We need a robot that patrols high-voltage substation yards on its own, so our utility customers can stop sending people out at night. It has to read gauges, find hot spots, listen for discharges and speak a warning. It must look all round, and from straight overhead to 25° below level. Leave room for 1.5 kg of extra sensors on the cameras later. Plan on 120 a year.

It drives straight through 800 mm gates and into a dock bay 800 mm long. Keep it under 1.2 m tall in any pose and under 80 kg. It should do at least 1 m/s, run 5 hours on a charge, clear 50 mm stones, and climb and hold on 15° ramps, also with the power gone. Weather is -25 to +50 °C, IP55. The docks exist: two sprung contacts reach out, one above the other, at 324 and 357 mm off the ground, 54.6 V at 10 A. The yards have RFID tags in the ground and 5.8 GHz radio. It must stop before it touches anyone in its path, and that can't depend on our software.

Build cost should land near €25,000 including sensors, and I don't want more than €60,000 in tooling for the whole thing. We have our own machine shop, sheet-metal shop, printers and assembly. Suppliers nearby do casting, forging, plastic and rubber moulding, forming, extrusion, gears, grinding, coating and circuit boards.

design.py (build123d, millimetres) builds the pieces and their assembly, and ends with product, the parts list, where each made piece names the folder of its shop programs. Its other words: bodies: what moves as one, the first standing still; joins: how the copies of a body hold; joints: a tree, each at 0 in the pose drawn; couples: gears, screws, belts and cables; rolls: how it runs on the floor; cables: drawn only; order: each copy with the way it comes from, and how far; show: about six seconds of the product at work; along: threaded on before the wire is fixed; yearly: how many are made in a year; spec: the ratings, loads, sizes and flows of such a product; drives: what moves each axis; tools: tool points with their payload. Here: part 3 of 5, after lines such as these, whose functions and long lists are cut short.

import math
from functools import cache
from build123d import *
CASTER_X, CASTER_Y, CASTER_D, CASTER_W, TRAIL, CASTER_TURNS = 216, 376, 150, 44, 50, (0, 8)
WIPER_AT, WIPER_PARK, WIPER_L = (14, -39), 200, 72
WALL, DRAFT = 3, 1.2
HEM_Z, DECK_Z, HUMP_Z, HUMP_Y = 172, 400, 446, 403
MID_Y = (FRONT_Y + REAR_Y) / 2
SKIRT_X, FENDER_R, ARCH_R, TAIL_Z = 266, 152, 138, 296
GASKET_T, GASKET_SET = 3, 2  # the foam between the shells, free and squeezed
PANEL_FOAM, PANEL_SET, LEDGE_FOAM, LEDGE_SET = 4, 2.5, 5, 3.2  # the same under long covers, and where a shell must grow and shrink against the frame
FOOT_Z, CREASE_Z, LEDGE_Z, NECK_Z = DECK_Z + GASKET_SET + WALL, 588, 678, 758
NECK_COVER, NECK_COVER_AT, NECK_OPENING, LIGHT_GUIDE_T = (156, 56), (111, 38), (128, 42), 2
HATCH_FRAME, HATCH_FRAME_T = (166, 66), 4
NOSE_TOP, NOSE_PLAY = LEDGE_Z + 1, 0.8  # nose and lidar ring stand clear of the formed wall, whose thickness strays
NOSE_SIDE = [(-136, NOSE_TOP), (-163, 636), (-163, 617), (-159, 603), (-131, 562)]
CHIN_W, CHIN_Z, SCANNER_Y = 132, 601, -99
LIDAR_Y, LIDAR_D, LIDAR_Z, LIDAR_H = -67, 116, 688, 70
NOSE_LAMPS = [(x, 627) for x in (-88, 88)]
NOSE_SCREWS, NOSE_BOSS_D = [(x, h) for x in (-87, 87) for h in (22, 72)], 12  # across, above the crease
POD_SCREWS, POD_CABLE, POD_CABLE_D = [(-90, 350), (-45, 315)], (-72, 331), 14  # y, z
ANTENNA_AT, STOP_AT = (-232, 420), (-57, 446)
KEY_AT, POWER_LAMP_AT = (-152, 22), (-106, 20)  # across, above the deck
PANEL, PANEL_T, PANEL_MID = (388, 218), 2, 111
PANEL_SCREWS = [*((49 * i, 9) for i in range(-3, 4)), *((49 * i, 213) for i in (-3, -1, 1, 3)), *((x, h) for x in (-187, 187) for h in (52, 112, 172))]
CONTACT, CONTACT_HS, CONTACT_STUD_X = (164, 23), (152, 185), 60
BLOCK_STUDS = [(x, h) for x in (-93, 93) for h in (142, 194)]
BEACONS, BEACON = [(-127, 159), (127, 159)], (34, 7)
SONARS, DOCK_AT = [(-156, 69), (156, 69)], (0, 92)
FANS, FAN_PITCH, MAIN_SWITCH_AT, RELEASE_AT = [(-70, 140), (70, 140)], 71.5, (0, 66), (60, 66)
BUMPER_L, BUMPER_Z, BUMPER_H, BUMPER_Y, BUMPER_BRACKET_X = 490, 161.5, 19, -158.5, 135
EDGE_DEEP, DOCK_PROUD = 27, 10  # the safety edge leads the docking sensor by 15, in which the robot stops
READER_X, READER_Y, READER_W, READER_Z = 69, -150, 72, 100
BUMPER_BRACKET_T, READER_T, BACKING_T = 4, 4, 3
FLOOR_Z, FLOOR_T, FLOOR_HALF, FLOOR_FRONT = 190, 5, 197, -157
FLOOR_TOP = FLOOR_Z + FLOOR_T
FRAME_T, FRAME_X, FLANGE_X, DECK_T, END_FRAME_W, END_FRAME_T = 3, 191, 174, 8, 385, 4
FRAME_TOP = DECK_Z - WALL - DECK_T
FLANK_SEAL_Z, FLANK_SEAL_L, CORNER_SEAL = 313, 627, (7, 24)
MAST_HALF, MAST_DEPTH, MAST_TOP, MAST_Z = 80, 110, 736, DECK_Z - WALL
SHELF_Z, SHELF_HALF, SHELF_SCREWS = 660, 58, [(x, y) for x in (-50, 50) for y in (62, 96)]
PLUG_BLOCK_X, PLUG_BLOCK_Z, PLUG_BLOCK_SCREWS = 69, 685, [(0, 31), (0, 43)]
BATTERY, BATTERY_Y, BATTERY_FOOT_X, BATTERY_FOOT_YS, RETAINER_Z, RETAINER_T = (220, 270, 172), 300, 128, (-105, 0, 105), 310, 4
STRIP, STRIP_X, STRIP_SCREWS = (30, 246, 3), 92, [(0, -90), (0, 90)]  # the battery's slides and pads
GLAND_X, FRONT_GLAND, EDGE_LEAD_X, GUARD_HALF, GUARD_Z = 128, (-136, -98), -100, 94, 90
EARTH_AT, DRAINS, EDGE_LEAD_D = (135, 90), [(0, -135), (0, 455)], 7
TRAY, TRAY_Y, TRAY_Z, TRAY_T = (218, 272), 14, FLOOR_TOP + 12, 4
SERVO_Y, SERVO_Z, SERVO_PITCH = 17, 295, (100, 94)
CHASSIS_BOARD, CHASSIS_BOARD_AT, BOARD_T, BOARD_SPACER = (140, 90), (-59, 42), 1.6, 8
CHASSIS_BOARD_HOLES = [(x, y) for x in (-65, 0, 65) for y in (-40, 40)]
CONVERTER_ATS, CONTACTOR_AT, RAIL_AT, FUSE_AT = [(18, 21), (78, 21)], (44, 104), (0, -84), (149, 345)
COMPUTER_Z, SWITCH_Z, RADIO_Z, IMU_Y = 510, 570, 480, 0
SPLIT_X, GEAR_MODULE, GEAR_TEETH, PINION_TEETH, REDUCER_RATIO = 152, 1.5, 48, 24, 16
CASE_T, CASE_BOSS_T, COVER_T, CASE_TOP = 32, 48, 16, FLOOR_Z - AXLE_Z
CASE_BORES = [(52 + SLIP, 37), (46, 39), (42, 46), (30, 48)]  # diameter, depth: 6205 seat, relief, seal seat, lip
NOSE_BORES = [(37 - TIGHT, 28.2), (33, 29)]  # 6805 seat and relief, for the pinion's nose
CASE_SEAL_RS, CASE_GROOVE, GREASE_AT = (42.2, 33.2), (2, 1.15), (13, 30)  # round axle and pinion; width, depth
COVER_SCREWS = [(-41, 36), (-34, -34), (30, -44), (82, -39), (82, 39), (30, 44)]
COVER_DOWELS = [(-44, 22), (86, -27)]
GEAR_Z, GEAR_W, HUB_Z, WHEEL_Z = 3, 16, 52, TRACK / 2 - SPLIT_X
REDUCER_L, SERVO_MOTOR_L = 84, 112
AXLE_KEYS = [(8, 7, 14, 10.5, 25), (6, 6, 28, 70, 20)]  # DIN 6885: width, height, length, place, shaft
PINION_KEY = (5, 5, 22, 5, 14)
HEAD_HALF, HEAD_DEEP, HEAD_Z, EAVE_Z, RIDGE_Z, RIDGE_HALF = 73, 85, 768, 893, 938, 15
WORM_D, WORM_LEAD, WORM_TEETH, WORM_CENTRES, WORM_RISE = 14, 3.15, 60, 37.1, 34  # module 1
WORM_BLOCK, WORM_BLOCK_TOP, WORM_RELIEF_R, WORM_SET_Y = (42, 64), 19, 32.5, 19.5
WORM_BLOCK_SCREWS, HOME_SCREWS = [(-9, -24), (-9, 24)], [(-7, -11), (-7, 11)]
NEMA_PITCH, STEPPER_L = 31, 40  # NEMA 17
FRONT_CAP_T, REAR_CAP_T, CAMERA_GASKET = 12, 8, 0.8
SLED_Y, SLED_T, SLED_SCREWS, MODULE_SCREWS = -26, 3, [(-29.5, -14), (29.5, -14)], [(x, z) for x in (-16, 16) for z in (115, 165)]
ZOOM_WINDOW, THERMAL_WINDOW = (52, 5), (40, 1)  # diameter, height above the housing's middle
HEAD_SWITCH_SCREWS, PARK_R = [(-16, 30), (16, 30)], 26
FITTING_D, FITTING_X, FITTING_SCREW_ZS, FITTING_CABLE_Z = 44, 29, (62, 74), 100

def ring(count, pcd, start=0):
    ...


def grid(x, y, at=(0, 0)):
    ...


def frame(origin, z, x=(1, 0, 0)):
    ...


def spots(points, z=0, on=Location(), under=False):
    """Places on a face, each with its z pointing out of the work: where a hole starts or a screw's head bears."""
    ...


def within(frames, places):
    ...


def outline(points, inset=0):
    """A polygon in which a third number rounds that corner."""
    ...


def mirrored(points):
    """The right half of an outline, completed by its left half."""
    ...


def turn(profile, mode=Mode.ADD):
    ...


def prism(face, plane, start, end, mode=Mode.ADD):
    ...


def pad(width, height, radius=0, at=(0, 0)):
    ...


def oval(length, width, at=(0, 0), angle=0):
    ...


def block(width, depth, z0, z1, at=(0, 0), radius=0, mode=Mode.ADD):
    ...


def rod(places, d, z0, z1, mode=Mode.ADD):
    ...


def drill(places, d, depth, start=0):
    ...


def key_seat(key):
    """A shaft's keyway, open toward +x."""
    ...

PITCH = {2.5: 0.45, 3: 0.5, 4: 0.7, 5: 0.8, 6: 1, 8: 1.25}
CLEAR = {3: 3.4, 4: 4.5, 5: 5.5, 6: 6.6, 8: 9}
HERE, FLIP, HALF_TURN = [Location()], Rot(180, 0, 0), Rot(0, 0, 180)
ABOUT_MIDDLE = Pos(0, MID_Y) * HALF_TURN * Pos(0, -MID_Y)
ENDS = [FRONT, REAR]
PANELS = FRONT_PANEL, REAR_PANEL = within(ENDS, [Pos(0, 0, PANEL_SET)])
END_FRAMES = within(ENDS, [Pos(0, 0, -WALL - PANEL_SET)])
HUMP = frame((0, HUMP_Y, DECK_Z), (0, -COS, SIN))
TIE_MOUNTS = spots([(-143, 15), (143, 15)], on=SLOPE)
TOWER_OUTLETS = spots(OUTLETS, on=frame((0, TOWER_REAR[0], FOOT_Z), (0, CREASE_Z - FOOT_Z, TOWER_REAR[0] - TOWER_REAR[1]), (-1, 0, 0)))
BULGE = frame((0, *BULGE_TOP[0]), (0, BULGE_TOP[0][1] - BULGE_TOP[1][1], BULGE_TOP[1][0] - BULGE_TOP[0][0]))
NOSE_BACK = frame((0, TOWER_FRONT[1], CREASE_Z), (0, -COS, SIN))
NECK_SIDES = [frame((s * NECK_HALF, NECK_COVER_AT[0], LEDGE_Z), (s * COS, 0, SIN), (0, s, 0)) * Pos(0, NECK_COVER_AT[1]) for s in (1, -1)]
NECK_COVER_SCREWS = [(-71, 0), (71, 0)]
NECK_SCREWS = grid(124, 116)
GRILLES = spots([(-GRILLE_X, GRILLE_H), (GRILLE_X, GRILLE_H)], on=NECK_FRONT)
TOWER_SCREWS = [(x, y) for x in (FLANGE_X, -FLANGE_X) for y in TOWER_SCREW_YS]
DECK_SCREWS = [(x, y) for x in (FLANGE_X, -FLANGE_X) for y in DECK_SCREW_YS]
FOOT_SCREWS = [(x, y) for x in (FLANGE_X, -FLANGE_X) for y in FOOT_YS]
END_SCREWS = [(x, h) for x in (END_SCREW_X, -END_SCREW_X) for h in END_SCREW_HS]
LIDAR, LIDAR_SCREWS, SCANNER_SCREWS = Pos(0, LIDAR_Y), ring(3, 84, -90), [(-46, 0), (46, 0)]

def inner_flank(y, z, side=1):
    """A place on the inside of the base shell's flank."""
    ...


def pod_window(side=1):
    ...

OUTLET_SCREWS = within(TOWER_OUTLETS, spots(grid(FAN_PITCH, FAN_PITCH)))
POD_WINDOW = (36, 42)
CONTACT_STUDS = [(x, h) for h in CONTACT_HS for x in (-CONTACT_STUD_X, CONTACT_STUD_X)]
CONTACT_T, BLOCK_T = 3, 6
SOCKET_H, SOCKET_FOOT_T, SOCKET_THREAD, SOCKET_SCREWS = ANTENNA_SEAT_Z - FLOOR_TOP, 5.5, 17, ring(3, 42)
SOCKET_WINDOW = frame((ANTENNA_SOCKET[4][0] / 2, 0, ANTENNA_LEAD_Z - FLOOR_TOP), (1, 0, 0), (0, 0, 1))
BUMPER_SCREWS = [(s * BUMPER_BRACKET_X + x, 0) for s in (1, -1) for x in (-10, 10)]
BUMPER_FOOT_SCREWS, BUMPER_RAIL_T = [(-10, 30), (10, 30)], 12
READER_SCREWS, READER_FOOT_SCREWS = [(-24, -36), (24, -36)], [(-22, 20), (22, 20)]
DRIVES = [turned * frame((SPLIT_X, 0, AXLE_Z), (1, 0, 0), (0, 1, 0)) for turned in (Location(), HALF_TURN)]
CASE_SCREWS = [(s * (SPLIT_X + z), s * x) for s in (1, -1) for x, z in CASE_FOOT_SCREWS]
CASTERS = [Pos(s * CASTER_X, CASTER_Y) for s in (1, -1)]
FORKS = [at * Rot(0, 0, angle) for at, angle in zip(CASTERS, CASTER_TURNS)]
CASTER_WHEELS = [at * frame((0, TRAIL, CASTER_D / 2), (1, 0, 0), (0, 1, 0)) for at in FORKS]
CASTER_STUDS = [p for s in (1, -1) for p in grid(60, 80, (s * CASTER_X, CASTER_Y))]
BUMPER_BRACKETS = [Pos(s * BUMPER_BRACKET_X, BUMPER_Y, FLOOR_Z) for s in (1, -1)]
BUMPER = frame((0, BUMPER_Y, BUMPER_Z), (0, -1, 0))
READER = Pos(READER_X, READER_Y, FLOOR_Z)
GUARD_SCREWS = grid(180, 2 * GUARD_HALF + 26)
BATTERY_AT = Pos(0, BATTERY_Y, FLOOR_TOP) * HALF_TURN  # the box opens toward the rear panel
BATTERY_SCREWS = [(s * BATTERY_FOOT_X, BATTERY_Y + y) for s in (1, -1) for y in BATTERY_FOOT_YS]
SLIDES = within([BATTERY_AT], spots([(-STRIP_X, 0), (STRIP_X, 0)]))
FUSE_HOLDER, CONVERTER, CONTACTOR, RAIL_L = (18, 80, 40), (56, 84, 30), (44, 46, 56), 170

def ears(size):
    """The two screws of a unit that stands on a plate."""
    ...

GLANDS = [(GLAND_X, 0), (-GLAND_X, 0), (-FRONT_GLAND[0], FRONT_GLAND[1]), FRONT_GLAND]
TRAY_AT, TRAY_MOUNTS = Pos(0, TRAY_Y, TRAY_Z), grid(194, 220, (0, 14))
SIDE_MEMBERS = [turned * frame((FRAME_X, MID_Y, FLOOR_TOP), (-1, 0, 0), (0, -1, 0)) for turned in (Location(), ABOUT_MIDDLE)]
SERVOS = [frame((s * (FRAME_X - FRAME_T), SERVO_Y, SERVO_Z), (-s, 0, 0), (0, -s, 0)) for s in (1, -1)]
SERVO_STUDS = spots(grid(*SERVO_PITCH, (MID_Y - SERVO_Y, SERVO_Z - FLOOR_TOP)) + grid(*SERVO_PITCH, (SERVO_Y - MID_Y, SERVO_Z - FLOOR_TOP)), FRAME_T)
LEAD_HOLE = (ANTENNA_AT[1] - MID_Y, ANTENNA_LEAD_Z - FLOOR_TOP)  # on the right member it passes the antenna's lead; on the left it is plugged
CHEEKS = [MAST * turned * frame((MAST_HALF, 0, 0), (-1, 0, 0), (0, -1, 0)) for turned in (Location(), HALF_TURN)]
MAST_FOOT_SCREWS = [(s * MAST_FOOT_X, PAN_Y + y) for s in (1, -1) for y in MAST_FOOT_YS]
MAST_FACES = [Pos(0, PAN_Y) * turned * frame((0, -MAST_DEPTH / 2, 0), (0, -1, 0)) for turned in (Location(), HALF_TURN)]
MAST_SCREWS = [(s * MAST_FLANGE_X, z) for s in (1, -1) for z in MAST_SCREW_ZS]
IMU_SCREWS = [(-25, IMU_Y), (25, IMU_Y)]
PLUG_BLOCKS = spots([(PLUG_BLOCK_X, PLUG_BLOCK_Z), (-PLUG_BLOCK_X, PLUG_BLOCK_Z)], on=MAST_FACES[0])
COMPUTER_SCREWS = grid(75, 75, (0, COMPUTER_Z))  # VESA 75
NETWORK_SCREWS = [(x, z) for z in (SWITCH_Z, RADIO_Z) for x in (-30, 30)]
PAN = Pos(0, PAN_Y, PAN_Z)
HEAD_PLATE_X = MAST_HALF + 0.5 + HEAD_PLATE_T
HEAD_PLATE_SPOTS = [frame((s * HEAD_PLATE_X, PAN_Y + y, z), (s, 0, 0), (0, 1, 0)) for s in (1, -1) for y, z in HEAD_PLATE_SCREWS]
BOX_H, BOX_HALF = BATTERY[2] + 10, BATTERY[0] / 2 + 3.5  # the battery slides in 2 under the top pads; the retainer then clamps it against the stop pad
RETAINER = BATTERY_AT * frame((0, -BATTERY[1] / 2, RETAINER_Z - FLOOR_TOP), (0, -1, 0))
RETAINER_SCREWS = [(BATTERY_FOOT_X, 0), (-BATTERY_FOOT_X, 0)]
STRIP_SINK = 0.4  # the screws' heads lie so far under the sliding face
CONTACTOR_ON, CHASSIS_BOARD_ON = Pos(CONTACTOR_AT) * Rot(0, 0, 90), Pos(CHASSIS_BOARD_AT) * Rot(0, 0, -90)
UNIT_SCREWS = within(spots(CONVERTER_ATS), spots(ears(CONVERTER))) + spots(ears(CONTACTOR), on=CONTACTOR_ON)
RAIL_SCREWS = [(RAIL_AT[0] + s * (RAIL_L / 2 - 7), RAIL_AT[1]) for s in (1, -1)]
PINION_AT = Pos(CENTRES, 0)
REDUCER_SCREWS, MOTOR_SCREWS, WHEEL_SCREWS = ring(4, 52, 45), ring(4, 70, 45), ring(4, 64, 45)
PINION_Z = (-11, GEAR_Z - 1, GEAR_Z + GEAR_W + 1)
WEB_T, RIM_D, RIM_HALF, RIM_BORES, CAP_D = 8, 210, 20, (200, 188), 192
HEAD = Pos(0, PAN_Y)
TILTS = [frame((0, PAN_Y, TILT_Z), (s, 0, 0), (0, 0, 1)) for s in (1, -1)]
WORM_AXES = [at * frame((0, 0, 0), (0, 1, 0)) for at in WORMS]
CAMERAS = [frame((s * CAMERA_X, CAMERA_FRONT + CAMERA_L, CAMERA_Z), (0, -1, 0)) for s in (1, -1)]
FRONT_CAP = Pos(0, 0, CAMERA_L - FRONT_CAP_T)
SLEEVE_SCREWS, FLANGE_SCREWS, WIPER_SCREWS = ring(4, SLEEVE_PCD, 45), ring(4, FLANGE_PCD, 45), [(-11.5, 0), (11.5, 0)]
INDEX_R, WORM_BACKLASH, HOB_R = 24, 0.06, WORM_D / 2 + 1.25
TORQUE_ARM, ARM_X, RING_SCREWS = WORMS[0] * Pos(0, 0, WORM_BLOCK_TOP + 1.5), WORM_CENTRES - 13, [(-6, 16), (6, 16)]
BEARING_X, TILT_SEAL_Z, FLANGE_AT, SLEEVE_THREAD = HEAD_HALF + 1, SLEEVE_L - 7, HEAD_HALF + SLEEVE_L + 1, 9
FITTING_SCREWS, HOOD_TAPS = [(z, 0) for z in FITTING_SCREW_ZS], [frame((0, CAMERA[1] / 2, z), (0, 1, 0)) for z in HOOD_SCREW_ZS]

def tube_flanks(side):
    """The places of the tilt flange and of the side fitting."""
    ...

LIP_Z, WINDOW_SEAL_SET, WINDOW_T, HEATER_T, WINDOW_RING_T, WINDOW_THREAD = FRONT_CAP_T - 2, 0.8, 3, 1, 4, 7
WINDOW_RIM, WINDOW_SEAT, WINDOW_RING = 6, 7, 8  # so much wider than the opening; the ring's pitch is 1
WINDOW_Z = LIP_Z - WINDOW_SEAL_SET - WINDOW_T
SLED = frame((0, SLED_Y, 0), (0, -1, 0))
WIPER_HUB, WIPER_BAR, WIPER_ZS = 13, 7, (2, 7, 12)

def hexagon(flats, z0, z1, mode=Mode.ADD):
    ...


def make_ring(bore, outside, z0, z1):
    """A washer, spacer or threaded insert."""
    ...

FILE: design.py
@cache
def make_rubber_mount():
    with BuildPart() as mount:
        turn([(0, -6), (5, -6), (5, 0), (20, 0), (20, 2), (18, 6), (20, 10), (20, 12), (5, 12), (5, 5), (0, 5)])
    return mount.part


@cache
def make_lug(stud):
    with BuildPart() as lug:
        prism(oval(20, 10, (-5, 0)), Plane.XY, 0, 1)
        rod([frame((-9, 0, 2.8), (-1, 0, 0), UP)], 5, 0, 9)
        drill(spots([(0, 0)], 1), stud + 0.3, 1)
    return lug.part


@cache
def make_board_spacer():
    with BuildPart() as spacer:
        hexagon(5.5, 0, BOARD_SPACER)
        rod(HERE, 3, -5, 0)
        rod(HERE, 3, 2, BOARD_SPACER, Mode.SUBTRACT)
    return spacer.part


# ================================================================ bought units
UP, DOWN = (0, 1, 0), (0, -1, 0)
# Where each lead leaves a unit, in the unit's own coordinates: the top of its keyed plug, z along the lead.
PLUGS = {
    "Battery": [frame((x, -143, z), DOWN) for x, z in ((-85, 18), (85, 18), (60, 18))],
    "Servo drive": [Pos(x, 18, 38) for x in (-44, -22, 22, 44, 0)],
    "Converter": [Pos(x, y, 38) for x, y in ((0, 32), (-14, -32), (14, -32), (0, 0))],
    "Contactor": [Pos(x, y, 64) for x, y in ((-11, 14), (-11, -14), (11, -14), (11, 14))],
    "Main switch": [frame((-30, y, -20), (-1, 0, 0), UP) for y in (-8, 12)],
    "Fuse holder": [Pos(0, y, 48) for y in (28, -28)],
    "Charge diode": [Pos(0, y, 70) for y in (-28, 28)],
    "Fuse block": [Pos(x, y, 70) for x in (-9, 9) for y in (-27, -9, 9, 27)],
    "Safety relay": [Pos(x, y, 92) for x in (-22, 0, 22) for y in (-33, -11, 11, 33)] + [frame((-22, -54, 66), DOWN)],
    "Terminal block": [Pos(0, y, 52) for y in (-32, -16, 0, 16, 32)],
    "Computer": [frame((x, 73, 28), UP) for x in range(-60, 61, 20)],
    "Ethernet switch": [frame((x, y, -36), (0, 0, -1)) for y in (-12, 12) for x in (-30, 0, 30)],
    "Radio": [frame((x, 0, -38), (0, 0, -1)) for x in (-25, 25)],
    "IMU": [Pos(0, 0, 26)],
    "Plug block": [frame((0, y, 14 + 11 * i), lead) for y, lead in ((21, UP), (-21, DOWN)) for i in range(5)],
    "Lidar": [Pos(0, 0, -8) * FLIP],
    "Scanner": [Pos(x, 8, 8) for x in (-2.5, 2.5)],
    "Tag reader": [frame((44, -56, -22), (1, 0, 0), (0, 0, 1))],
    "Drive motor": [Pos(-36.9, 0, -70)],
    "Stepper": [frame((0, -27, 31), DOWN)],
    **dict.fromkeys(("Earth lug", "Charge lug"), [frame((-18, 0, 2.8), (-1, 0, 0), UP)]),
    "Home sensor": [frame((-7, -16, 0.75), DOWN)],
    "Zoom camera": [*(frame((x, 8, 87), (0, 0, -1)) for x in (-12, 6)), Pos(28.5, ZOOM_WINDOW[1], 160)],
    "Thermal camera": [*(frame((x, 4, 97), (0, 0, -1)) for x in (0, -15)), Pos(26, THERMAL_WINDOW[1], 160)],
    "Head switch": [Pos(x, SLED_Y + 9, 53) for x in (16.5, 5.5, -5.5, -16.5)],
}


SLIM_PLUG = (8, 4)  # it passes the tilt shaft's bore


def plugs(name, width=14, height=12):
    x, y = width / 2, height / 2
    for at in PLUGS[name]:
        prism(outline([(-x, -y), (x, -y), (x, y / 2), (x - y / 2, y), (-x, y)]), Plane(at), -9, 0)


def fins(width, depth, z0, z1, at=(0, 0)):
    for i in range(-int(width // 16), int(width // 16) + 1):
        block(4, depth, z0, z1, (at[0] + 8 * i, at[1]), mode=Mode.SUBTRACT)


def threaded(places, d, depth, pitch=None):
    """Tapped holes, as product lists them."""
    return [{"male": False, "d": d, "pitch": pitch or PITCH[d], "from": list(at.position), "to": list((at * Pos(0, 0, -depth)).position)} for at in places]


TAPPED = {  # places, size, depth
    "Stepper": [(spots(grid(NEMA_PITCH, NEMA_PITCH), under=True), 3, 5)],
    "Head switch": [(spots(HEAD_SWITCH_SCREWS, on=SLED), 3, 7)],
    "Computer": [(spots(grid(75, 75), under=True), 4, 8)],
    "Ethernet switch": [(spots([(-30, 0), (30, 0)]), 4, 8)],
    "Radio": [(spots([(-30, 0), (30, 0)]), 4, 8)],
    "Lidar": [(spots(LIDAR_SCREWS, under=True), 4, 9)],
    "Tag reader": [(spots(READER_SCREWS), 4, 8)],
    "Fan": [(spots(grid(FAN_PITCH, FAN_PITCH)), 4, 10)],
    "Tie mount": [(HERE, 3, 8)],
    "Reducer": [(spots(REDUCER_SCREWS), 5, 12), (spots(MOTOR_SCREWS, -REDUCER_L, under=True), 4, 10)],
    "Reducer output": [(spots([(0, 0)], 35.5), 5, 10)],
    "Reducer input": [([frame((11.5, 0.6, -72), DOWN)], 4, 12)],
    "Slip ring": [(spots([(y, 22.5) for y, z in RING_SCREWS], on=frame((-13, 0, 0), (-1, 0, 0), DOWN)), 3, 6)],
    "Zoom camera": [(spots(MODULE_SCREWS, on=SLED), 3, 7)],
    "Thermal camera": [(spots(MODULE_SCREWS, on=SLED), 3, 7)],
}


def tapped(name):
    for places, d, depth in TAPPED[name]:
        drill(places, d, depth)


@cache
def make_battery():
    with BuildPart() as pack:
        block(*BATTERY[:2], 0, BATTERY[2], radius=8)
        prism(pad(110, 24, 10, (0, 144)), Plane.XZ, BATTERY[1] / 2 - 6, BATTERY[1] / 2, Mode.SUBTRACT)  # a grip, with room for the fingers behind its lip
        prism(pad(110, 36, 10, (0, 150)), Plane.XZ, BATTERY[1] / 2 - 28, BATTERY[1] / 2 - 6, Mode.SUBTRACT)
        plugs("Battery")
    return pack.part


@cache
def make_servo_drive():
    with BuildPart() as drive:
        block(120, 80, 0, 30, radius=4)
        fins(104, 36, 22, 30, (0, -20))
        plugs("Servo drive")
        block(120, SERVO_PITCH[1] + 12, 0, 2, radius=4)
        drill(spots(grid(*SERVO_PITCH), 2), CLEAR[4], 2)
    return drive.part

@cache
def make_converter():
    with BuildPart() as converter:
        block(*CONVERTER[:2], 0, CONVERTER[2], radius=3)
        fins(48, 46, 22, 30)
        block(16, 14, 20, 30)
        block(24, CONVERTER[1] + 22, 0, 2, radius=3)
        drill(spots(ears(CONVERTER), 2), CLEAR[4], 2)
        plugs("Converter")
    return converter.part


@cache
def make_contactor():
    with BuildPart() as contactor:
        block(*CONTACTOR[:2], 0, CONTACTOR[2], radius=6)
        block(24, CONTACTOR[1] + 22, 0, 2, radius=3)
        drill(spots(ears(CONTACTOR), 2), CLEAR[4], 2)
        plugs("Contactor")
    return contactor.part


@cache
def make_fuse_holder():
    with BuildPart() as holder:
        block(*FUSE_HOLDER[:2], 0, FUSE_HOLDER[2], radius=3)
        block(FUSE_HOLDER[0], FUSE_HOLDER[1] + 22, 0, 2, radius=3)
        drill(spots(ears(FUSE_HOLDER), 2), CLEAR[4], 2)
        plugs("Fuse holder")
    return holder.part


@cache
def make_din_rail():
    # EN 60715 top hat, 35 x 7.5
    with BuildPart() as rail:
        prism(outline([(13.5, 0), (13.5, 6.5), (17.5, 6.5), (17.5, 7.5), (12.5, 7.5), (12.5, 1), (-12.5, 1), (-12.5, 7.5), (-17.5, 7.5), (-17.5, 6.5), (-13.5, 6.5), (-13.5, 0)]), Plane.YZ, -RAIL_L / 2, RAIL_L / 2)
        drill(spots([(x - RAIL_AT[0], 0) for x, y in RAIL_SCREWS], 1), CLEAR[4], 1)
    return rail.part


RAIL_UNITS = {"Charge diode": (-59, 18, 80, 62), "Fuse block": (-31, 36, 80, 62), "Terminal block": (3, 28, 84, 44), "Safety relay": (51.5, 67.5, 92, 84)}  # place, width, depth, height


@cache
def make_rail_unit(name):
    place, width, depth, height = RAIL_UNITS[name]
    with BuildPart() as unit:
        prism(outline([(-17.6, 7.5), (-17.6, 6.4), (-17, 6.4), (-18.5, 3), (-depth / 2, 3), (-depth / 2, height, 3), (depth / 2, height, 3), (depth / 2, 3), (18.5, 3), (17, 6.4), (17.6, 6.4), (17.6, 7.5)]),
              Plane.YZ, -width / 2, width / 2)
        plugs(name)
    return unit.part


@cache
def make_computer():
    with BuildPart() as computer:
        block(150, 130, 0, 52, radius=5)
        fins(136, 130, 40, 52)
        plugs("Computer")
        tapped("Computer")
    return computer.part


@cache
def make_network_unit(name):
    with BuildPart() as unit:
        block(96, 64, PLUGS[name][0].position.Z + 8, 0, radius=3)
        plugs(name)
        tapped(name)
    return unit.part


@cache
def make_imu():
    with BuildPart() as imu:
        block(38, 38, 0, 18, radius=3)
        block(62, 16, 0, 2, radius=3)
        drill(spots([(x, 0) for x, y in IMU_SCREWS], 2), CLEAR[4], 2)
        plugs("IMU")
    return imu.part


@cache
def make_plug_block():
    """Whatever the tower and the neck carry is unplugged here, through a hand hole."""
    with BuildPart() as unit:
        block(14, 26, 0, 66, radius=2)
        block(14, 60, 0, 3, (0, 19), 3)
        drill(spots(PLUG_BLOCK_SCREWS, 3), CLEAR[4], 3)
        plugs("Plug block", 12, 9)
    return unit.part


@cache
def make_lidar():
    with BuildPart() as lidar:
        turn([(0, 0), (LIDAR_D, 0), (LIDAR_D, 2), (LIDAR_D - 6, 2), (LIDAR_D - 6, 53), (LIDAR_D, 53), (LIDAR_D, LIDAR_H), (0, LIDAR_H)])
        plugs("Lidar")
        tapped("Lidar")
    return lidar.part


@cache
def make_scanner():
    with BuildPart() as scanner:
        turn([(0, 0), (70, 0), (70, -36, 4), (40, -36), (40, -58), (64, -58), (64, -68, 3), (0, -68)])
        block(104, 18, -3, 0, radius=5)
        drill(spots(SCANNER_SCREWS), CLEAR[3], 3)
        rod([Pos(0, 8)], 12, 0, 8)
    return scanner.part


@cache
def make_scanner_window():
    with BuildPart() as window:
        turn([(40, -36), (62, -36), (54, -58), (40, -58)])
    return window.part


@cache
def make_tag_reader():
    with BuildPart() as reader:
        block(READER_W, 60, -42, 0, (0, -58), 3)
        plugs("Tag reader")
        tapped("Tag reader")
    return reader.part


@cache
def make_fan():
    with BuildPart() as fan:
        block(80, 80, -25, 0, radius=4)
        rod(HERE, 76, -22, 0, Mode.SUBTRACT)
        for x, y in grid(36, 36):
            rod([Pos(x, y)], 25, -25, -22, Mode.SUBTRACT)
        rod(HERE, 32, -22, -3)
        with Locations((0, 0, -11)):
            with PolarLocations(25, 7):
                Box(22, 16, 1.2, rotation=(40, 0, 0))
        tapped("Fan")
    return fan.part


@cache
def make_filter_mat():
    with BuildPart() as mat:
        block(56, 61, 0, 2, (0, -1.5))
    return mat.part


@cache
def make_rain_hood():
    with BuildPart() as hood:
        block(88, 88, 0, 2, radius=5)
        for y in (-22, 0, 22):
            prism(outline([(y - 10, 2), (y + 11, 2), (y - 10, 14)]), Plane.YZ, -30, 30)
            prism(outline([(y - 10, 0), (y + 7, 0), (y + 7, 2), (y - 10, 11.7)]), Plane.YZ, -28, 28, Mode.SUBTRACT)
        add(make_filter_mat(), mode=Mode.SUBTRACT)
        drill(spots(grid(FAN_PITCH, FAN_PITCH), 2), CLEAR[4], 2)
    return hood.part


@cache
def make_turned_unit(*profile):
    """A round unit, from its outline."""
    with BuildPart() as unit:
        turn(profile)
    return unit.part


STEM = [(0, -26), (20, -26), (20, -14), (22, -14), (22, 0)]  # M22 x 1.5 behind the panel


def make_sonar():
    return make_turned_unit(*STEM, (40, 0), (40, 3), (33, 6), (25, 6), (25, 3), (0, 3))


def make_sonar_face():
    return make_turned_unit((0, 3), (24, 3), (24, 5, 0.5), (0, 5))


def make_dock_sensor():
    return make_turned_unit(*STEM, (36, 0), (36, DOCK_PROUD - 1, 2), (24, DOCK_PROUD - 1), (24, DOCK_PROUD - 3), (0, DOCK_PROUD - 3))


def make_dock_lens():
    return make_turned_unit((0, DOCK_PROUD - 3), (24, DOCK_PROUD - 3), (24, DOCK_PROUD, 1), (0, DOCK_PROUD))


def make_release_button():
    return make_turned_unit(*STEM, (29, 0), (28, 6, 1), (22, 6), (22, 4), (0, 4))


def make_stop_button_body():
    return make_turned_unit((0, -40), (20, -40), *STEM[2:], (31, 0), (31, 17, 1), (0, 17))


def make_stop_button():
    return make_turned_unit((0, 17), (30, 17), (34, 27), (40, 29), (40, 34), (30, 37), (0, 38))


def make_head_lamp():
    return make_turned_unit((0, -14), (14, -14), (14, 0), (21, 0), (20, 3), (11, 3), (11, 1), (0, 1))


def make_head_lamp_lens():
    return make_turned_unit((0, 1), (11, 1), (11, 2.5), (6, 4), (0, 4.3))


def make_power_lamp():
    return make_turned_unit((0, -4), (3, -4), (3, 0), (5.8, 0), (5.8, 1), (5, 1), (5, 6.1), (3.5, 8), (0, 8.6))


def make_speaker():
    return make_turned_unit((0, -16), (22, -16), (22, -9), (40, -2), (40, 0), (36, 0), (16, -6), (0, -5))


def make_antenna_plug():
    return make_turned_unit((0, -12), (16, -12), (16, 0), (19, 0), (19, 12, 1), (13, 12), (13, 28), (0, 28))


def make_antenna():
    return make_turned_unit((0, 28), (20, 28, 2), (20, 290, 2), (0, 290))


def make_vent():
    return make_turned_unit((0, -7), (8, -7), (8, 0), (13, 0), (13, 5, 1), (0, 5))


def make_grommet(hole, bore, wall):
    return make_turned_unit((bore, -wall), (hole, -wall), (hole + 1.1, 1 - wall), (hole + 1.1, 0), (hole + 3, 0), (hole + 3, 2, 0.5), (bore, 2))


@cache
def make_drain():
    with BuildPart() as drain:
        rod(HERE, 16, -FLOOR_T, 0)
        hexagon(19, 0, 4)
        turn([(0, 4), (17, 4), (17, 9, 2), (0, 9)])
    return drain.part


@cache
def make_flank_seal():
    """Its lip hangs down, so that the shell slides on over it and spray presses it tighter. It is drawn bent; free, it stands 3 further out"""
    with BuildPart() as seal:
        prism(outline([(0, 0), (0, -11), (1.5, -11), (1.5, -3.5), (6.2, -10), (7.1, -9.4), (2, 0)]), Plane.XZ, -FLANK_SEAL_L / 2, FLANK_SEAL_L / 2)
    return seal.part


@cache
def make_corner_seal():
    """Between an end frame's edge and the shell's flank, where a flank seal ends. It is drawn squeezed into the shell's corner and round the panel gasket's edge"""
    width, length = CORNER_SEAL
    with BuildPart() as seal:
        prism(outline([(-width / 2, 0), (2.9, 0), (2.9, 6.7, 3.4), (-1.8, 6.7), (-1.8, END_FRAME_T), (-width / 2, END_FRAME_T)]), Plane.XZ, -length / 2, length / 2)
    return seal.part


def make_tie_mount():
    return make_turned_unit((3, 0), (11, 0), (11, -10, 1), (0, -10), (0, -8), (3, -8))


def make_zoom_window():
    """Stepped, so that the wiper runs from the cap onto the glass."""
    rim, step, top = ZOOM_WINDOW[0] + WINDOW_RIM, ZOOM_WINDOW[0] - 0.6, FRONT_CAP_T - WINDOW_Z
    return make_turned_unit((0, 0), (rim, 0, 0.3), (rim, WINDOW_T), (step, WINDOW_T), (step, top, 0.3), (0, top))


def make_thermal_window():
    rim = THERMAL_WINDOW[0] + WINDOW_RIM
    return make_turned_unit((0, 0), (rim, 0, 0.3), (rim, WINDOW_T), (0, WINDOW_T))


def make_window_heater(window):
    return make_ring(window[0] - 4, window[0] + WINDOW_RIM, 0, HEATER_T)


@cache
def make_window_ring(window):
    with BuildPart() as retainer:
        add(make_ring(window[0] + 1, window[0] + WINDOW_RING, 0, WINDOW_RING_T))
        block(2, window[0] + WINDOW_RING + 2, 0, 1, mode=Mode.SUBTRACT)
    return retainer.part


@cache
def make_main_switch():
    with BuildPart() as switch:
        block(44, 44, -40, 0, radius=4)
        rod(HERE, 22, 0, 10)
        block(5, 19, 10, 22, radius=2)
        plugs("Main switch")
    return switch.part


@cache
def make_key_switch():
    with BuildPart() as switch:
        turn([*STEM, (29, 0), (28, 9, 1), (0, 9)])
        prism(pad(24, 5, 2), Plane(Rot(0, 0, 115)), 9, 20)
        rod([Rot(0, 0, 115) * frame((11, 0, 18), UP)], 13, -1.5, 1.5)
        rod([Rot(0, 0, 115) * frame((12, 0, 19), UP)], 6, -3, 3, Mode.SUBTRACT)
    return switch.part


@cache
def make_beacon_receiver():
    with BuildPart() as receiver:
        block(40, 16, -12, 0, radius=2)
        prism(oval(BEACON[0] - 0.6, BEACON[1] - 0.6), Plane.XY, 0, 3)
    return receiver.part


@cache
def make_drop_sensor():
    with BuildPart() as sensor:
        block(POD_WINDOW[0] + 7, POD_WINDOW[1] + 6, 0, 1, radius=2)
        block(POD_WINDOW[0] - 1, POD_WINDOW[1] - 1, -3, 0, radius=2)
        block(24, 24, -12, -3)
    return sensor.part


@cache
def make_status_strip():
    with BuildPart() as strip:
        block(118, 10, -2, 0)
    return strip.part


@cache
def make_safety_edge():
    h = BUMPER_H / 2
    with BuildPart() as edge:
        prism(outline([(-h, 0), (h, 0), (h, 7), (h - 2, 8), (h - 2, EDGE_DEEP, 6), (2 - h, EDGE_DEEP, 6), (2 - h, 8), (-h, 7)]), Plane.YZ, -BUMPER_L / 2, BUMPER_L / 2)
    return edge.part


@cache
def make_edge_cap():
    """It ends behind the soft bulb, which so meets an obstacle first."""
    with BuildPart() as cap:
        prism(outline([(-BUMPER_H / 2, -BUMPER_RAIL_T, 1), (BUMPER_H / 2, -BUMPER_RAIL_T, 1), (BUMPER_H / 2, 9, 3), (-BUMPER_H / 2, 9, 3)]), Plane.YZ, -5, 5)
        prism(outline([(-5, -BUMPER_RAIL_T), (5, -BUMPER_RAIL_T), (5, 8.5, 6), (-5, 8.5)]), Plane.XZ, -BUMPER_H, BUMPER_H, Mode.INTERSECT)
    return cap.part


@cache
def make_caster_plate():
    with BuildPart() as plate:
        block(84, 100, FLOOR_Z - 5, FLOOR_Z, radius=8)
        rod(HERE, 72, 174, FLOOR_Z - 5)
        drill(spots(grid(60, 80), FLOOR_Z), CLEAR[8], 5)
        rod(HERE, 30, 174, 184, Mode.SUBTRACT)
    return plate.part


@cache
def make_caster_fork():
    pivot, axle, inside = Vector(-58, 112), Vector(TRAIL, CASTER_D / 2), CASTER_W / 2 + 2
    arm = axle - pivot
    with BuildPart() as fork:
        rod(HERE, 29.9, 168, 183.9)
        rod(HERE, 76, 164, 173.9)
        block(2 * inside + 18, 82, 157, 164, (0, -5), 4)
        for s in (1, -1):
            prism(oval(arm.length + 26, 26, tuple(pivot + arm / 2)[:2], math.degrees(math.atan2(arm.Y, arm.X))), Plane.YZ, *sorted((s * inside, s * (inside + 5))))
            prism(outline([(34, 158), (-44, 158), (-82, 112, 20), (-52, 88, 14), (-10, 104, 10)]), Plane.YZ, *sorted((s * (inside + 5), s * (inside + 9))))
        for at, d, half in ((pivot, 14, inside + 13), (axle, 12, inside + 5)):
            rod([frame((0, at.X, at.Y), (1, 0, 0), UP)], d, -half, half)
        for s in (1, -1):
            rod([frame((0, axle.X, axle.Y), (s, 0, 0), UP)], 19, inside + 5, inside + 12)
        rod([Pos(0, -38)], 26, 116, 157)
        block(2 * inside, 30, 104, 116, (0, -46))
    return fork.part


CASTER_HUB_D = 124
CASTER_RIB = [(CASTER_HUB_D, 10), (CASTER_HUB_D + 8, 10), (CASTER_HUB_D + 8, -10), (CASTER_HUB_D, -10)]


@cache
def make_caster_wheel():
    with BuildPart() as wheel:
        half = CASTER_W / 2
        face = [(12.1, half + 1.9), (26, half + 1.9), (28, half - 5), (88, half - 5), (96, half - 1), (CASTER_HUB_D, half - 1), *CASTER_RIB[:2]]
        turn([*face, *((d, -z) for d, z in face[::-1])])
        drill(spots(ring(5, 54, 90), half), 17, CASTER_W)
    return wheel.part


def make_caster_tyre():
    return make_turned_unit((CASTER_HUB_D, -CASTER_W / 2), (CASTER_D - 8, -CASTER_W / 2), (CASTER_D - 2, 4 - CASTER_W / 2), (CASTER_D, -10), (CASTER_D, 10),
                            (CASTER_D - 2, CASTER_W / 2 - 4), (CASTER_D - 8, CASTER_W / 2), (CASTER_HUB_D, CASTER_W / 2), *CASTER_RIB)


COLLAR_SCREW = frame((11.5, -5, -72), DOWN)


@cache
def make_reducer():
    with BuildPart() as reducer:
        turn([(0, 4), (39.98, 4, 0.5), (39.98, 0), (60, 0, 1), (60, -58), (0, -58)])
        block(60, 60, -REDUCER_L, -58, radius=4)
        turn([(0, 4), (17.2, 4), (17.2, -19.9), (46, -19.9), (46, -36.1), (10.2, -36.1), (10.2, -55), (42, -55), (42, 3.2 - REDUCER_L), (50, 3.2 - REDUCER_L), (50, -REDUCER_L), (0, -REDUCER_L)], Mode.SUBTRACT)
        rod([COLLAR_SCREW], 7.5, 0, 30, Mode.SUBTRACT)
        tapped("Reducer")
    return reducer.part


@cache
def make_reducer_output():
    with BuildPart() as output:
        turn([(0, -24), (10.2, -24), (10.2, -36), (44, -36), (44, -20), (17.1, -20), (17.1, 5), (14, 5), (14, 35.5, 0.5), (0, 35.5)])
        key_seat((*PINION_KEY[:3], PINION_KEY[3] + COVER_T, PINION_KEY[4]))
        tapped("Reducer output")
    return output.part


@cache
def make_reducer_input():
    """The sun shaft with its slit collar."""
    with BuildPart() as shaft:
        turn([(0, -24.5), (10.1, -24.5), (10.1, -55.1), (34, -55.1), (34, -79), (14, -79), (14, -58), (0, -58)])
        block(18, 1.2, -79, -60, (9, 0), mode=Mode.SUBTRACT)
        rod([COLLAR_SCREW], 7.5, 0, 15, Mode.SUBTRACT)
        drill([COLLAR_SCREW], CLEAR[4], 5)
        tapped("Reducer input")
    return shaft.part


def make_motor_shaft():
    return make_turned_unit((0, 25), (14, 25, 0.5), (14, -7.9), (30, -7.9), (30, -60), (10, -60), (10, -100), (0, -100))


@cache
def make_drive_motor():
    with BuildPart() as motor:
        block(60, 60, -SERVO_MOTOR_L, 0, radius=4)
        for x, y in MOTOR_SCREWS:
            block(22, 22, -SERVO_MOTOR_L, -8, (x + math.copysign(6, x), y + math.copysign(6, y)), 5, Mode.SUBTRACT)
        rod(HERE, 49.98, 0, 3)
        turn([(0, 3), (14.1, 3), (14.1, -7.8), (31, -7.8), (31, -60.1), (10.1, -60.1), (10.1, -101), (0, -101)], Mode.SUBTRACT)
        drill(spots(MOTOR_SCREWS), CLEAR[4], 8)
        plugs("Drive motor")
    return motor.part


@cache
def make_stepper():
    with BuildPart() as motor:
        prism(outline(mirrored([(18, -21), (21, -18), (21, 18), (18, 21)])), Plane.XY, 0, STEPPER_L)
        rod(HERE, 22, -2, 0)
        rod(HERE, 30, STEPPER_L, STEPPER_L + 7)
        turn([(0, -2), (5.1, -2), (5.1, 6), (26.4, 6), (26.4, 32), (5.1, 32), (5.1, 39), (0, 39)], Mode.SUBTRACT)
        tapped("Stepper")
        plugs("Stepper")
    return motor.part


@cache
def make_stepper_shaft():
    with BuildPart() as shaft:
        turn([(0, -24), (5, -24, 0.3), (5, 6.1), (26, 6.1), (26, 31.9), (5, 31.9), (5, 38), (0, 38)])
        block(6, 2, -24, -9, (0, -3), mode=Mode.SUBTRACT)
    return shaft.part


@cache
def make_home_sensor():
    with BuildPart() as sensor:
        prism(outline([(-12, 16, 3), (-12, -16, 3), (-2, -16), (6, -6), (17, -6), (17, 6), (6, 6), (-2, 16)]), Plane.XY, 0, 1.5)
        block(8, 12, -11, 0, (WORM_CENTRES - INDEX_R, 0))
        drill(spots(HOME_SCREWS, 1.5), CLEAR[3], 1.5)
    return sensor.part


@cache
def make_slip_ring():
    with BuildPart() as body:
        turn([(10.1, 2), (20, 2), (20, 34), (0, 34), (0, 30.1), (10.1, 30.1)])
        block(7, 20, 16, 29, (-9.5, 0))
        tapped("Slip ring")
    return body.part


def make_slip_ring_rotor():
    return make_turned_unit((0, -10), (13.9, -10, 0.6), (13.9, 0), (18, 0), (18, 1.9), (10, 1.9), (10, 30), (0, 30))


@cache
def make_zoom_camera():
    with BuildPart() as camera:
        block(50, 60, 95, 178, (0, SLED_Y + 30), 2)
        rod([Pos(0, ZOOM_WINDOW[1])], 41, 178, 192)
        rod([Pos(0, ZOOM_WINDOW[1])], 36, 189, 192, Mode.SUBTRACT)
        plugs("Zoom camera", *SLIM_PLUG)
        tapped("Zoom camera")
    return camera.part


@cache
def make_thermal_camera():
    with BuildPart() as camera:
        block(45, 50, 105, 172, (0, SLED_Y + 25), 2)
        rod([Pos(0, THERMAL_WINDOW[1])], 34, 172, 192)
        rod([Pos(0, THERMAL_WINDOW[1])], 28, 189, 192, Mode.SUBTRACT)
        plugs("Thermal camera", *SLIM_PLUG)
        tapped("Thermal camera")
    return camera.part


@cache
def make_head_switch():
    with BuildPart() as switch:
        block(46, 14, 15, 45, (0, SLED_Y + 7), 2)
        plugs("Head switch", *SLIM_PLUG)
        tapped("Head switch")
    return switch.part


FITTING_AXIS = frame((0, 0, FITTING_X), (1, 0, 0), UP)
LAMP_ZS, PICKUP_ZS = (118, 204), (80, 166)


@cache
def make_side_fitting(start, end, face):
    """The lamp's or the pickup's body, on a foot."""
    with BuildPart() as body:
        rod([FITTING_AXIS], FITTING_D, start, end)
        chamfer(body.edges().filter_by(GeomType.CIRCLE), 2)
        block(100, 22, 0, 6, (105, 0), 5)
        block(min(end, 155) - start - 8, 16, 6, 12, ((min(end, 155) + start) / 2, 0))
        rod([FITTING_AXIS], face, end - 2, end, Mode.SUBTRACT)
        drill(spots(FITTING_SCREWS, 6), CLEAR[4], 6)
    return body.part


def make_lamp_lens():
    return make_turned_unit((0, -2), (26, -2), (26, 0), (0, 1))


def make_pickup_grille():
    return make_turned_unit((0, -2), (38, -2), (38, 2), (32, 5), (24, 5), (22, 4), (0, 6))


@cache
def make_wiper_motor():
    with BuildPart() as motor:
        block(30, 14, -3, 0, radius=3)
        rod(HERE, 15.6, -46, 0)
        rod(HERE, 4.1, -20.1, 0, Mode.SUBTRACT)
        drill(spots(WIPER_SCREWS), CLEAR[3], 3)
    return motor.part


@cache
def make_wiper_shaft():
    with BuildPart() as shaft:
        rod(HERE, 4, -20 - FRONT_CAP_T, WIPER_ZS[2])
        block(2, 5, 3, WIPER_ZS[2], (-2.5, 0), mode=Mode.SUBTRACT)
    return shaft.part


WIPER_PRELOAD = 0.3  # the thin lip is bent by so much on the glass, and presses with about 1 N


@cache
def make_wiper_blade():
    with BuildPart() as blade:
        prism(outline(mirrored([(0.35, -WIPER_PRELOAD), (0.35, 4.2), (2.5, 5.2), (2.5, WIPER_ZS[1])])), Plane.YZ, 18, WIPER_L - 2)
    return blade.part


# ================================================================ where each copy stands (left before right, front before rear, pan before tilt)
def lift(*heights):
    return [Pos(0, 0, z) for z in heights]


PINIONS = within(DRIVES, [PINION_AT])
MESHED = within(PINIONS, [Rot(0, 0, 180 / PINION_TEETH)])
MOTORS, WHEELS = within(PINIONS, lift(-COVER_T - REDUCER_L)), within(DRIVES, lift(WHEEL_Z))
TRAY_TOP, SCANNER = TRAY_AT * Pos(0, 0, TRAY_T), Pos(0, SCANNER_Y, CHIN_Z)
BACKING, SOCKET_AT = Pos(*STOP_AT, HUMP_Z - WALL) * FLIP * Rot(0, 0, 90), Pos(*ANTENNA_AT, FLOOR_TOP)
CORNER_SEAL_X = (END_FRAME_W / 2 + inner_flank(0, FLANK_SEAL_Z).position.X) / 2
POD_SPOTS = [inner_flank(*p, side) for side in (1, -1) for p in POD_SCREWS]
NOSE_LAMP_SPOTS = spots(NOSE_LAMPS, -NOSE_SIDE[1][0], Plane.XZ.location)
NECK_COVERS = within(NECK_SIDES, lift(PANEL_SET + LIGHT_GUIDE_T))
SPINDLE_AT, HUB_AT = PAN * Pos(0, 0, 1), HEAD * Pos(0, 0, HEAD_Z)
STEPPERS, FLANGES = within(WORM_AXES, lift(WORM_BLOCK[1] / 2)), within(TILTS, lift(FLANGE_AT))
HOOD_SPOTS, FITTINGS = within(CAMERAS, HOOD_TAPS), [at * tube_flanks(side)[1] for at, side in zip(CAMERAS, (1, -1))]
WINDOWS = [at * FRONT_CAP * Pos(0, window[1], WINDOW_Z) for at, window in zip(CAMERAS, (ZOOM_WINDOW, THERMAL_WINDOW))]
TERMINALS = spots(CONTACT_STUDS, -BLOCK_T, FRONT_PANEL, under=True)
AIR_WAYS = spots(FANS, PANEL_T, REAR_PANEL) + TOWER_OUTLETS

AT = {
    # frame
    "Floor plate": [Pos(0, 0, FLOOR_Z)],
    "Side member": SIDE_MEMBERS,
    "Foot nut": spots(FOOT_SCREWS, FLOOR_TOP + FRAME_T),
    "Foot screw": spots(FOOT_SCREWS, FLOOR_Z, under=True),
    "Deck nut": spots(sorted(TOWER_SCREWS + DECK_SCREWS, reverse=True), FRAME_TOP - FRAME_T, under=True),
    "End frame nut": sorted(within(END_FRAMES, spots(END_SCREWS, -END_FRAME_T - FRAME_T, under=True)), key=lambda at: -at.position.X),
    "Flank seal": [turned * Pos(FRAME_X, MID_Y, FLANK_SEAL_Z) for turned in (Location(), ABOUT_MIDDLE)],
    "Blind grommet": spots([LEAD_HOLE], on=SIDE_MEMBERS[0], under=True),
    "Antenna grommet": spots([LEAD_HOLE], on=SIDE_MEMBERS[1], under=True),
    "Drain": spots(DRAINS, FLOOR_Z, under=True),
    "Corner seal": within(END_FRAMES, [Pos(0, FLANK_SEAL_Z - HEM_Z - 5, -END_FRAME_T) * turned * Pos(CORNER_SEAL_X, 0) for turned in (Location(), HALF_TURN)]),
    "End frame": END_FRAMES,
    "End frame screw": within(END_FRAMES, spots(END_SCREWS)),
    "Sill seal": within(END_FRAMES, lift(-END_FRAME_T - GASKET_T)),
    "Deck plate": lift(FRAME_TOP),
    "Deck screw": spots(DECK_SCREWS, MAST_Z),
    "Mast foot nut": spots(MAST_FOOT_SCREWS, FRAME_TOP, under=True),
    "Mast cheek": CHEEKS,
    "Mast foot screw": spots(MAST_FOOT_SCREWS, MAST_Z + FRAME_T),
    "Mast nut": sorted(within(MAST_FACES, spots(MAST_SCREWS, -FRAME_T, under=True)), key=lambda at: -at.position.X),
    "Head plate nut": within(HEAD_PLATE_SPOTS, [Pos(0, 0, MAST_HALF - FRAME_T - HEAD_PLATE_X) * FLIP]),
    "Computer plate": MAST_FACES[:1],
    "Network plate": MAST_FACES[1:],
    "Mast screw": within(MAST_FACES, spots(MAST_SCREWS, FRAME_T)),
    "Shelf nut": spots(SHELF_SCREWS, SHELF_Z - FRAME_T, under=True),
    "Lidar bracket": lift(SHELF_Z),
    "Shelf screw": spots(SHELF_SCREWS, SHELF_Z + 4),
    "Head plate": [PAN],
    "Head plate screw": HEAD_PLATE_SPOTS,
    "Belly guard": lift(GUARD_Z),
    "Guard screw, thread lock": spots(GUARD_SCREWS, FLOOR_Z - 2, under=True),
    "Cable gland": spots(GLANDS, FLOOR_TOP),
    "Bumper bracket": BUMPER_BRACKETS,
    "Bumper foot screw": within(BUMPER_BRACKETS, spots(BUMPER_FOOT_SCREWS, -BUMPER_BRACKET_T, under=True)),
    "Bumper rail": [BUMPER],
    "Bumper rail screw": spots(BUMPER_SCREWS, BUMPER_RAIL_T, BUMPER),
    "Edge lead grommet": spots([(EDGE_LEAD_X, 0)], on=BUMPER),
    "Safety edge": spots([(0, 0)], BUMPER_RAIL_T, BUMPER),
    "Safety edge cap": within([BUMPER, BUMPER * HALF_TURN], spots([(BUMPER_L / 2 + 5, 0)], BUMPER_RAIL_T)),
    "Reader bracket": [READER],
    "Reader foot screw, thread lock": spots(READER_FOOT_SCREWS, -READER_T, READER, under=True),
    "Tag reader": [READER * frame((0, READER_T, 0), DOWN)],
    "Reader screw": spots(READER_SCREWS, on=READER * Plane.XZ.location),
    # casters
    "Caster plate": CASTERS,
    "Caster fork": FORKS,
    "Caster wheel": CASTER_WHEELS,
    "Caster tyre": CASTER_WHEELS,
    "Caster stud": spots(CASTER_STUDS, FLOOR_TOP, under=True),
    "Caster nut": spots(CASTER_STUDS, FLOOR_Z - 5, under=True),
    # wheel drives
    "Gear case": DRIVES,
    "Case screw": spots(CASE_SCREWS, FLOOR_TOP),
    "Axle seal": within(DRIVES, lift(CASE_BORES[1][1])),
    "Wheel bearing inner ring": within(DRIVES, lift(22)),
    "Wheel bearing outer ring": within(DRIVES, lift(22)),
    "Axle bearing inner ring": within(DRIVES, lift(-12)),
    "Axle bearing outer ring": within(DRIVES, lift(-12)),
    "Pinion bearing inner ring": within(PINIONS, lift(NOSE_BORES[0][1] - 7)),
    "Pinion bearing outer ring": within(PINIONS, lift(NOSE_BORES[0][1] - 7)),
    "Axle": DRIVES,
    "Gear key": within(DRIVES, lift(AXLE_KEYS[0][3])),
    "Hub key": within(DRIVES, lift(AXLE_KEYS[1][3])),
    "Axle gear": within(DRIVES, lift(GEAR_Z)),
    "Cover dowel": within(DRIVES, spots(COVER_DOWELS, -7)),
    "Case seal": within(DRIVES, lift(CASE_GROOVE[1] - 0.75)),
    "Gear cover": DRIVES,
    "Gear cover screw": within(DRIVES, spots(COVER_SCREWS, -COVER_T, under=True)),
    "Grease plug": within(DRIVES, spots([GREASE_AT], -COVER_T, under=True)),
    "Reducer O-ring": within(PINIONS, lift(CASE_GROOVE[1] - 0.75 - COVER_T)),
    "Reducer": within(PINIONS, lift(-COVER_T)),
    "Reducer output": within(MESHED, lift(-COVER_T)),
    "Reducer input": within(PINIONS, lift(-COVER_T)),
    "Collar screw, thread lock": within(PINIONS, [Pos(0, 0, -COVER_T) * COLLAR_SCREW]),
    "Reducer screw": within(PINIONS, spots(REDUCER_SCREWS, -6)),
    "Pinion key": within(MESHED, lift(PINION_KEY[3])),
    "Pinion": MESHED,
    "Pinion washer": within(MESHED, lift(PINION_Z[2])),
    "Pinion screw, thread lock": within(MESHED, lift(PINION_Z[2] + 2)),
    "Drive motor": MOTORS,
    "Drive motor rotor": MOTORS,
    "Motor screw": within(MOTORS, spots(MOTOR_SCREWS, -8, under=True)),
    "Wheel hub": within(DRIVES, lift(HUB_Z)),
    "Axle washer": within(DRIVES, lift(HUB_Z + 36)),
    "Axle screw, thread lock": within(DRIVES, lift(HUB_Z + 39)),
    "Wheel rim": WHEELS,
    "Tyre": WHEELS,
    "Wheel screw, thread lock": within(WHEELS, spots(WHEEL_SCREWS, WEB_T / 2)),
    "Wheel cap": within(WHEELS, lift(RIM_HALF)),

    # supply and controls
    "Battery pad": within(SLIDES, lift(BOX_H - 2 - STRIP[2])),
    "Battery slide": SLIDES,
    "Slide screw": within(SLIDES, spots(STRIP_SCREWS, STRIP[2] - STRIP_SINK)),
    "Stop pad": [BATTERY_AT * frame((0, BATTERY[1] / 2 + 2, BOX_H - 22), DOWN)],
    "Earth lug": within(spots([EARTH_AT], FLOOR_TOP), [Rot(0, 0, 90), Pos(0, 0, 1) * Rot(0, 0, -90)]),
    "Earth screw": spots([EARTH_AT], FLOOR_TOP + 2),
    "Battery box": [BATTERY_AT],
    "Battery box screw, thread lock": spots(BATTERY_SCREWS, FLOOR_TOP + 2),
    "Retainer nut": spots(RETAINER_SCREWS, -2, RETAINER, under=True),
    "Battery": within([BATTERY_AT], lift(STRIP[2])),
    "Battery retainer": [RETAINER],
    "Retainer screw, thread lock": spots(RETAINER_SCREWS, RETAINER_T, RETAINER),
    "Servo drive": SERVOS,
    "Servo stud": within(SIDE_MEMBERS, within(SERVO_STUDS, lift(-FRAME_T))),  # four spare ones in each member shut their holes and take cable ties
    "Servo nut": within(SERVOS, spots(grid(*SERVO_PITCH), 2)),
    "Rubber mount": spots(TRAY_MOUNTS, FLOOR_TOP, Pos(0, TRAY_Y)),
    "Power tray": [TRAY_AT],
    "Tray screw, thread lock": spots(TRAY_MOUNTS, on=TRAY_TOP),
    "Converter 24 V": spots(CONVERTER_ATS[:1], on=TRAY_TOP),
    "Converter 12 V": spots(CONVERTER_ATS[1:], on=TRAY_TOP),
    "Contactor": [TRAY_TOP * CONTACTOR_ON],
    "Unit screw, thread lock": within([TRAY_TOP * Pos(0, 0, 2)], UNIT_SCREWS),
    "DIN rail": spots([RAIL_AT], on=TRAY_TOP),
    "Rail screw": spots(RAIL_SCREWS, 1, TRAY_TOP),
    "Charge diode": spots([(RAIL_AT[0] + RAIL_UNITS["Charge diode"][0], RAIL_AT[1])], on=TRAY_TOP),
    "Fuse block": spots([(RAIL_AT[0] + RAIL_UNITS["Fuse block"][0], RAIL_AT[1])], on=TRAY_TOP),
    "Fuse holder screw": spots(ears(FUSE_HOLDER), FLOOR_TOP + 2, Pos(FUSE_AT)),
    "Fuse holder": spots([FUSE_AT], FLOOR_TOP),
    "Safety relay": spots([(RAIL_AT[0] + RAIL_UNITS["Safety relay"][0], RAIL_AT[1])], on=TRAY_TOP),
    "Terminal block": spots([(RAIL_AT[0] + RAIL_UNITS["Terminal block"][0], RAIL_AT[1])], on=TRAY_TOP),
    "Board spacer": spots(CHASSIS_BOARD_HOLES, on=TRAY_TOP * CHASSIS_BOARD_ON),
    "Chassis board": within([TRAY_TOP * CHASSIS_BOARD_ON], lift(BOARD_SPACER)),
    "Board screw": spots(CHASSIS_BOARD_HOLES, BOARD_SPACER + BOARD_T, TRAY_TOP * CHASSIS_BOARD_ON),
    "Computer": spots([(0, COMPUTER_Z)], FRAME_T, MAST_FACES[0]),
    "Computer screw": spots(COMPUTER_SCREWS, on=MAST_FACES[0], under=True),
    "Ethernet switch": spots([(0, SWITCH_Z)], on=MAST_FACES[1]),
    "Radio": spots([(0, RADIO_Z)], on=MAST_FACES[1]),
    "Network screw": spots(NETWORK_SCREWS, FRAME_T, MAST_FACES[1]),
    "IMU": spots([(0, IMU_Y)], MAST_Z),
    "IMU screw": spots(IMU_SCREWS, MAST_Z + 2),
    "Plug block": PLUG_BLOCKS,
    "Plug block screw": within(PLUG_BLOCKS, spots(PLUG_BLOCK_SCREWS, 3)),
    # shells and what they carry
    "Base shell": HERE,
    "Left pod": HERE,
    "Right pod": HERE,
    "Pod insert": within(POD_SPOTS, lift(-WALL)),
    "Pod screw": POD_SPOTS,
    "Pod grommet": [inner_flank(*POD_CABLE, side) for side in (1, -1)],
    "Drop sensor": [pod_window(side) for side in (1, -1)],
    "Stop button body": spots([STOP_AT], HUMP_Z),
    "Stop button": spots([STOP_AT], HUMP_Z),
    "Key switch": spots([KEY_AT], on=HUMP),
    "Power lamp": spots([POWER_LAMP_AT], -WALL - 1, HUMP),
    "Antenna socket": [SOCKET_AT],
    "Socket grommet": [SOCKET_AT * SOCKET_WINDOW],
    "Socket screw, thread lock": spots(SOCKET_SCREWS, SOCKET_FOOT_T, SOCKET_AT),
    "Antenna post": spots([ANTENNA_AT], TAIL_Z),
    "Antenna plug": spots([ANTENNA_AT], TAIL_Z + 129),
    "Antenna": spots([ANTENNA_AT], TAIL_Z + 129),
    "Backing plate": [BACKING],
    "Shell nut": [BACKING * Pos(0, 0, BACKING_T), *spots([KEY_AT], -WALL, HUMP, under=True)],
    "Tower gasket": lift(DECK_Z),
    "Tower shell": HERE,
    "Tower sleeve": spots(TOWER_SCREWS, MAST_Z),
    "Tower washer": spots(TOWER_SCREWS, FOOT_Z),
    "Tower screw": spots(TOWER_SCREWS, FOOT_Z + 1),
    "Tie mount": within(TIE_MOUNTS, lift(-WALL)),
    "Tie screw": TIE_MOUNTS,
    "Scanner bezel": [BULGE * Pos(0, 7)],
    "Outlet screw": within(OUTLET_SCREWS, lift(2)),
    "Outlet nut": within(OUTLET_SCREWS, [Pos(0, 0, -WALL) * FLIP]),
    "Nose": HERE,
    "Nose gasket": [NOSE_BACK],
    "Nose insert": spots(NOSE_SCREWS, on=NOSE_BACK, under=True),
    "Nose screw": spots(NOSE_SCREWS, -WALL, NOSE_BACK, under=True),
    "Lidar ring": within([LIDAR], lift(NOSE_TOP)),
    "Lidar": within([LIDAR], lift(LIDAR_Z)),
    "Lidar window": within([LIDAR], lift(LIDAR_Z)),
    "Lidar screw": spots(LIDAR_SCREWS, SHELF_Z, LIDAR, under=True),
    "Sun cap": within([LIDAR], lift(LIDAR_Z + LIDAR_H)),
    "Scanner insert": spots(SCANNER_SCREWS, on=SCANNER, under=True),
    "Scanner": [SCANNER],
    "Scanner window": [SCANNER],
    "Scanner screw": spots(SCANNER_SCREWS, -3, SCANNER, under=True),
    "Head lamp": NOSE_LAMP_SPOTS,
    "Head lamp lens": NOSE_LAMP_SPOTS,
    "Neck shell": HERE,
    "Neck screw": spots(NECK_SCREWS, NECK_Z, HEAD),
    "Neck gasket": within([PAN], lift(WALL + GASKET_SET - GASKET_T)),
    "Grille": within(GRILLES, lift(-WALL - 2)),
    "Speaker": within(GRILLES, lift(-WALL - 2)),
    "Hatch frame": within(NECK_SIDES, lift(-WALL - HATCH_FRAME_T)),
    "Ledge gasket": lift(LEDGE_Z + (LEDGE_SET - LEDGE_FOAM) / 2),
    "Cover gasket": within(NECK_SIDES, lift(PANEL_SET - PANEL_FOAM + 0.4)),
    "Light guide": within(NECK_SIDES, lift(PANEL_SET)),
    "Neck cover": NECK_COVERS,
    "Status strip": NECK_COVERS,
    "Neck cover screw": within(NECK_COVERS, spots(NECK_COVER_SCREWS, 3)),
    "Panel gasket": within(ENDS + END_FRAMES, lift((PANEL_SET - PANEL_FOAM) / 2)),
    "Front panel": [FRONT_PANEL],
    "Rear panel": [REAR_PANEL],
    "Panel screw": within(PANELS, spots(PANEL_SCREWS, PANEL_T)),
    "Block stud": spots(BLOCK_STUDS, PANEL_T, FRONT_PANEL, under=True),
    "Contact block": [FRONT_PANEL],
    "Charge contact": spots([(0, h) for h in CONTACT_HS], on=FRONT_PANEL),
    "Contact stud": spots(CONTACT_STUDS, CONTACT_T, FRONT_PANEL, under=True),
    "Block nut": spots(BLOCK_STUDS, -BLOCK_T, FRONT_PANEL, under=True),
    "Terminal nut": TERMINALS[::2],
    "Charge lug": within(TERMINALS[::2], [Pos(0, 0, 3.2) * HALF_TURN]),
    "Contact nut": within(TERMINALS[::2], lift(4.2)) + TERMINALS[1::2],
    "Beacon receiver": spots(BEACONS, on=FRONT_PANEL),
    "Sonar": within(PANELS, spots(SONARS, PANEL_T)),
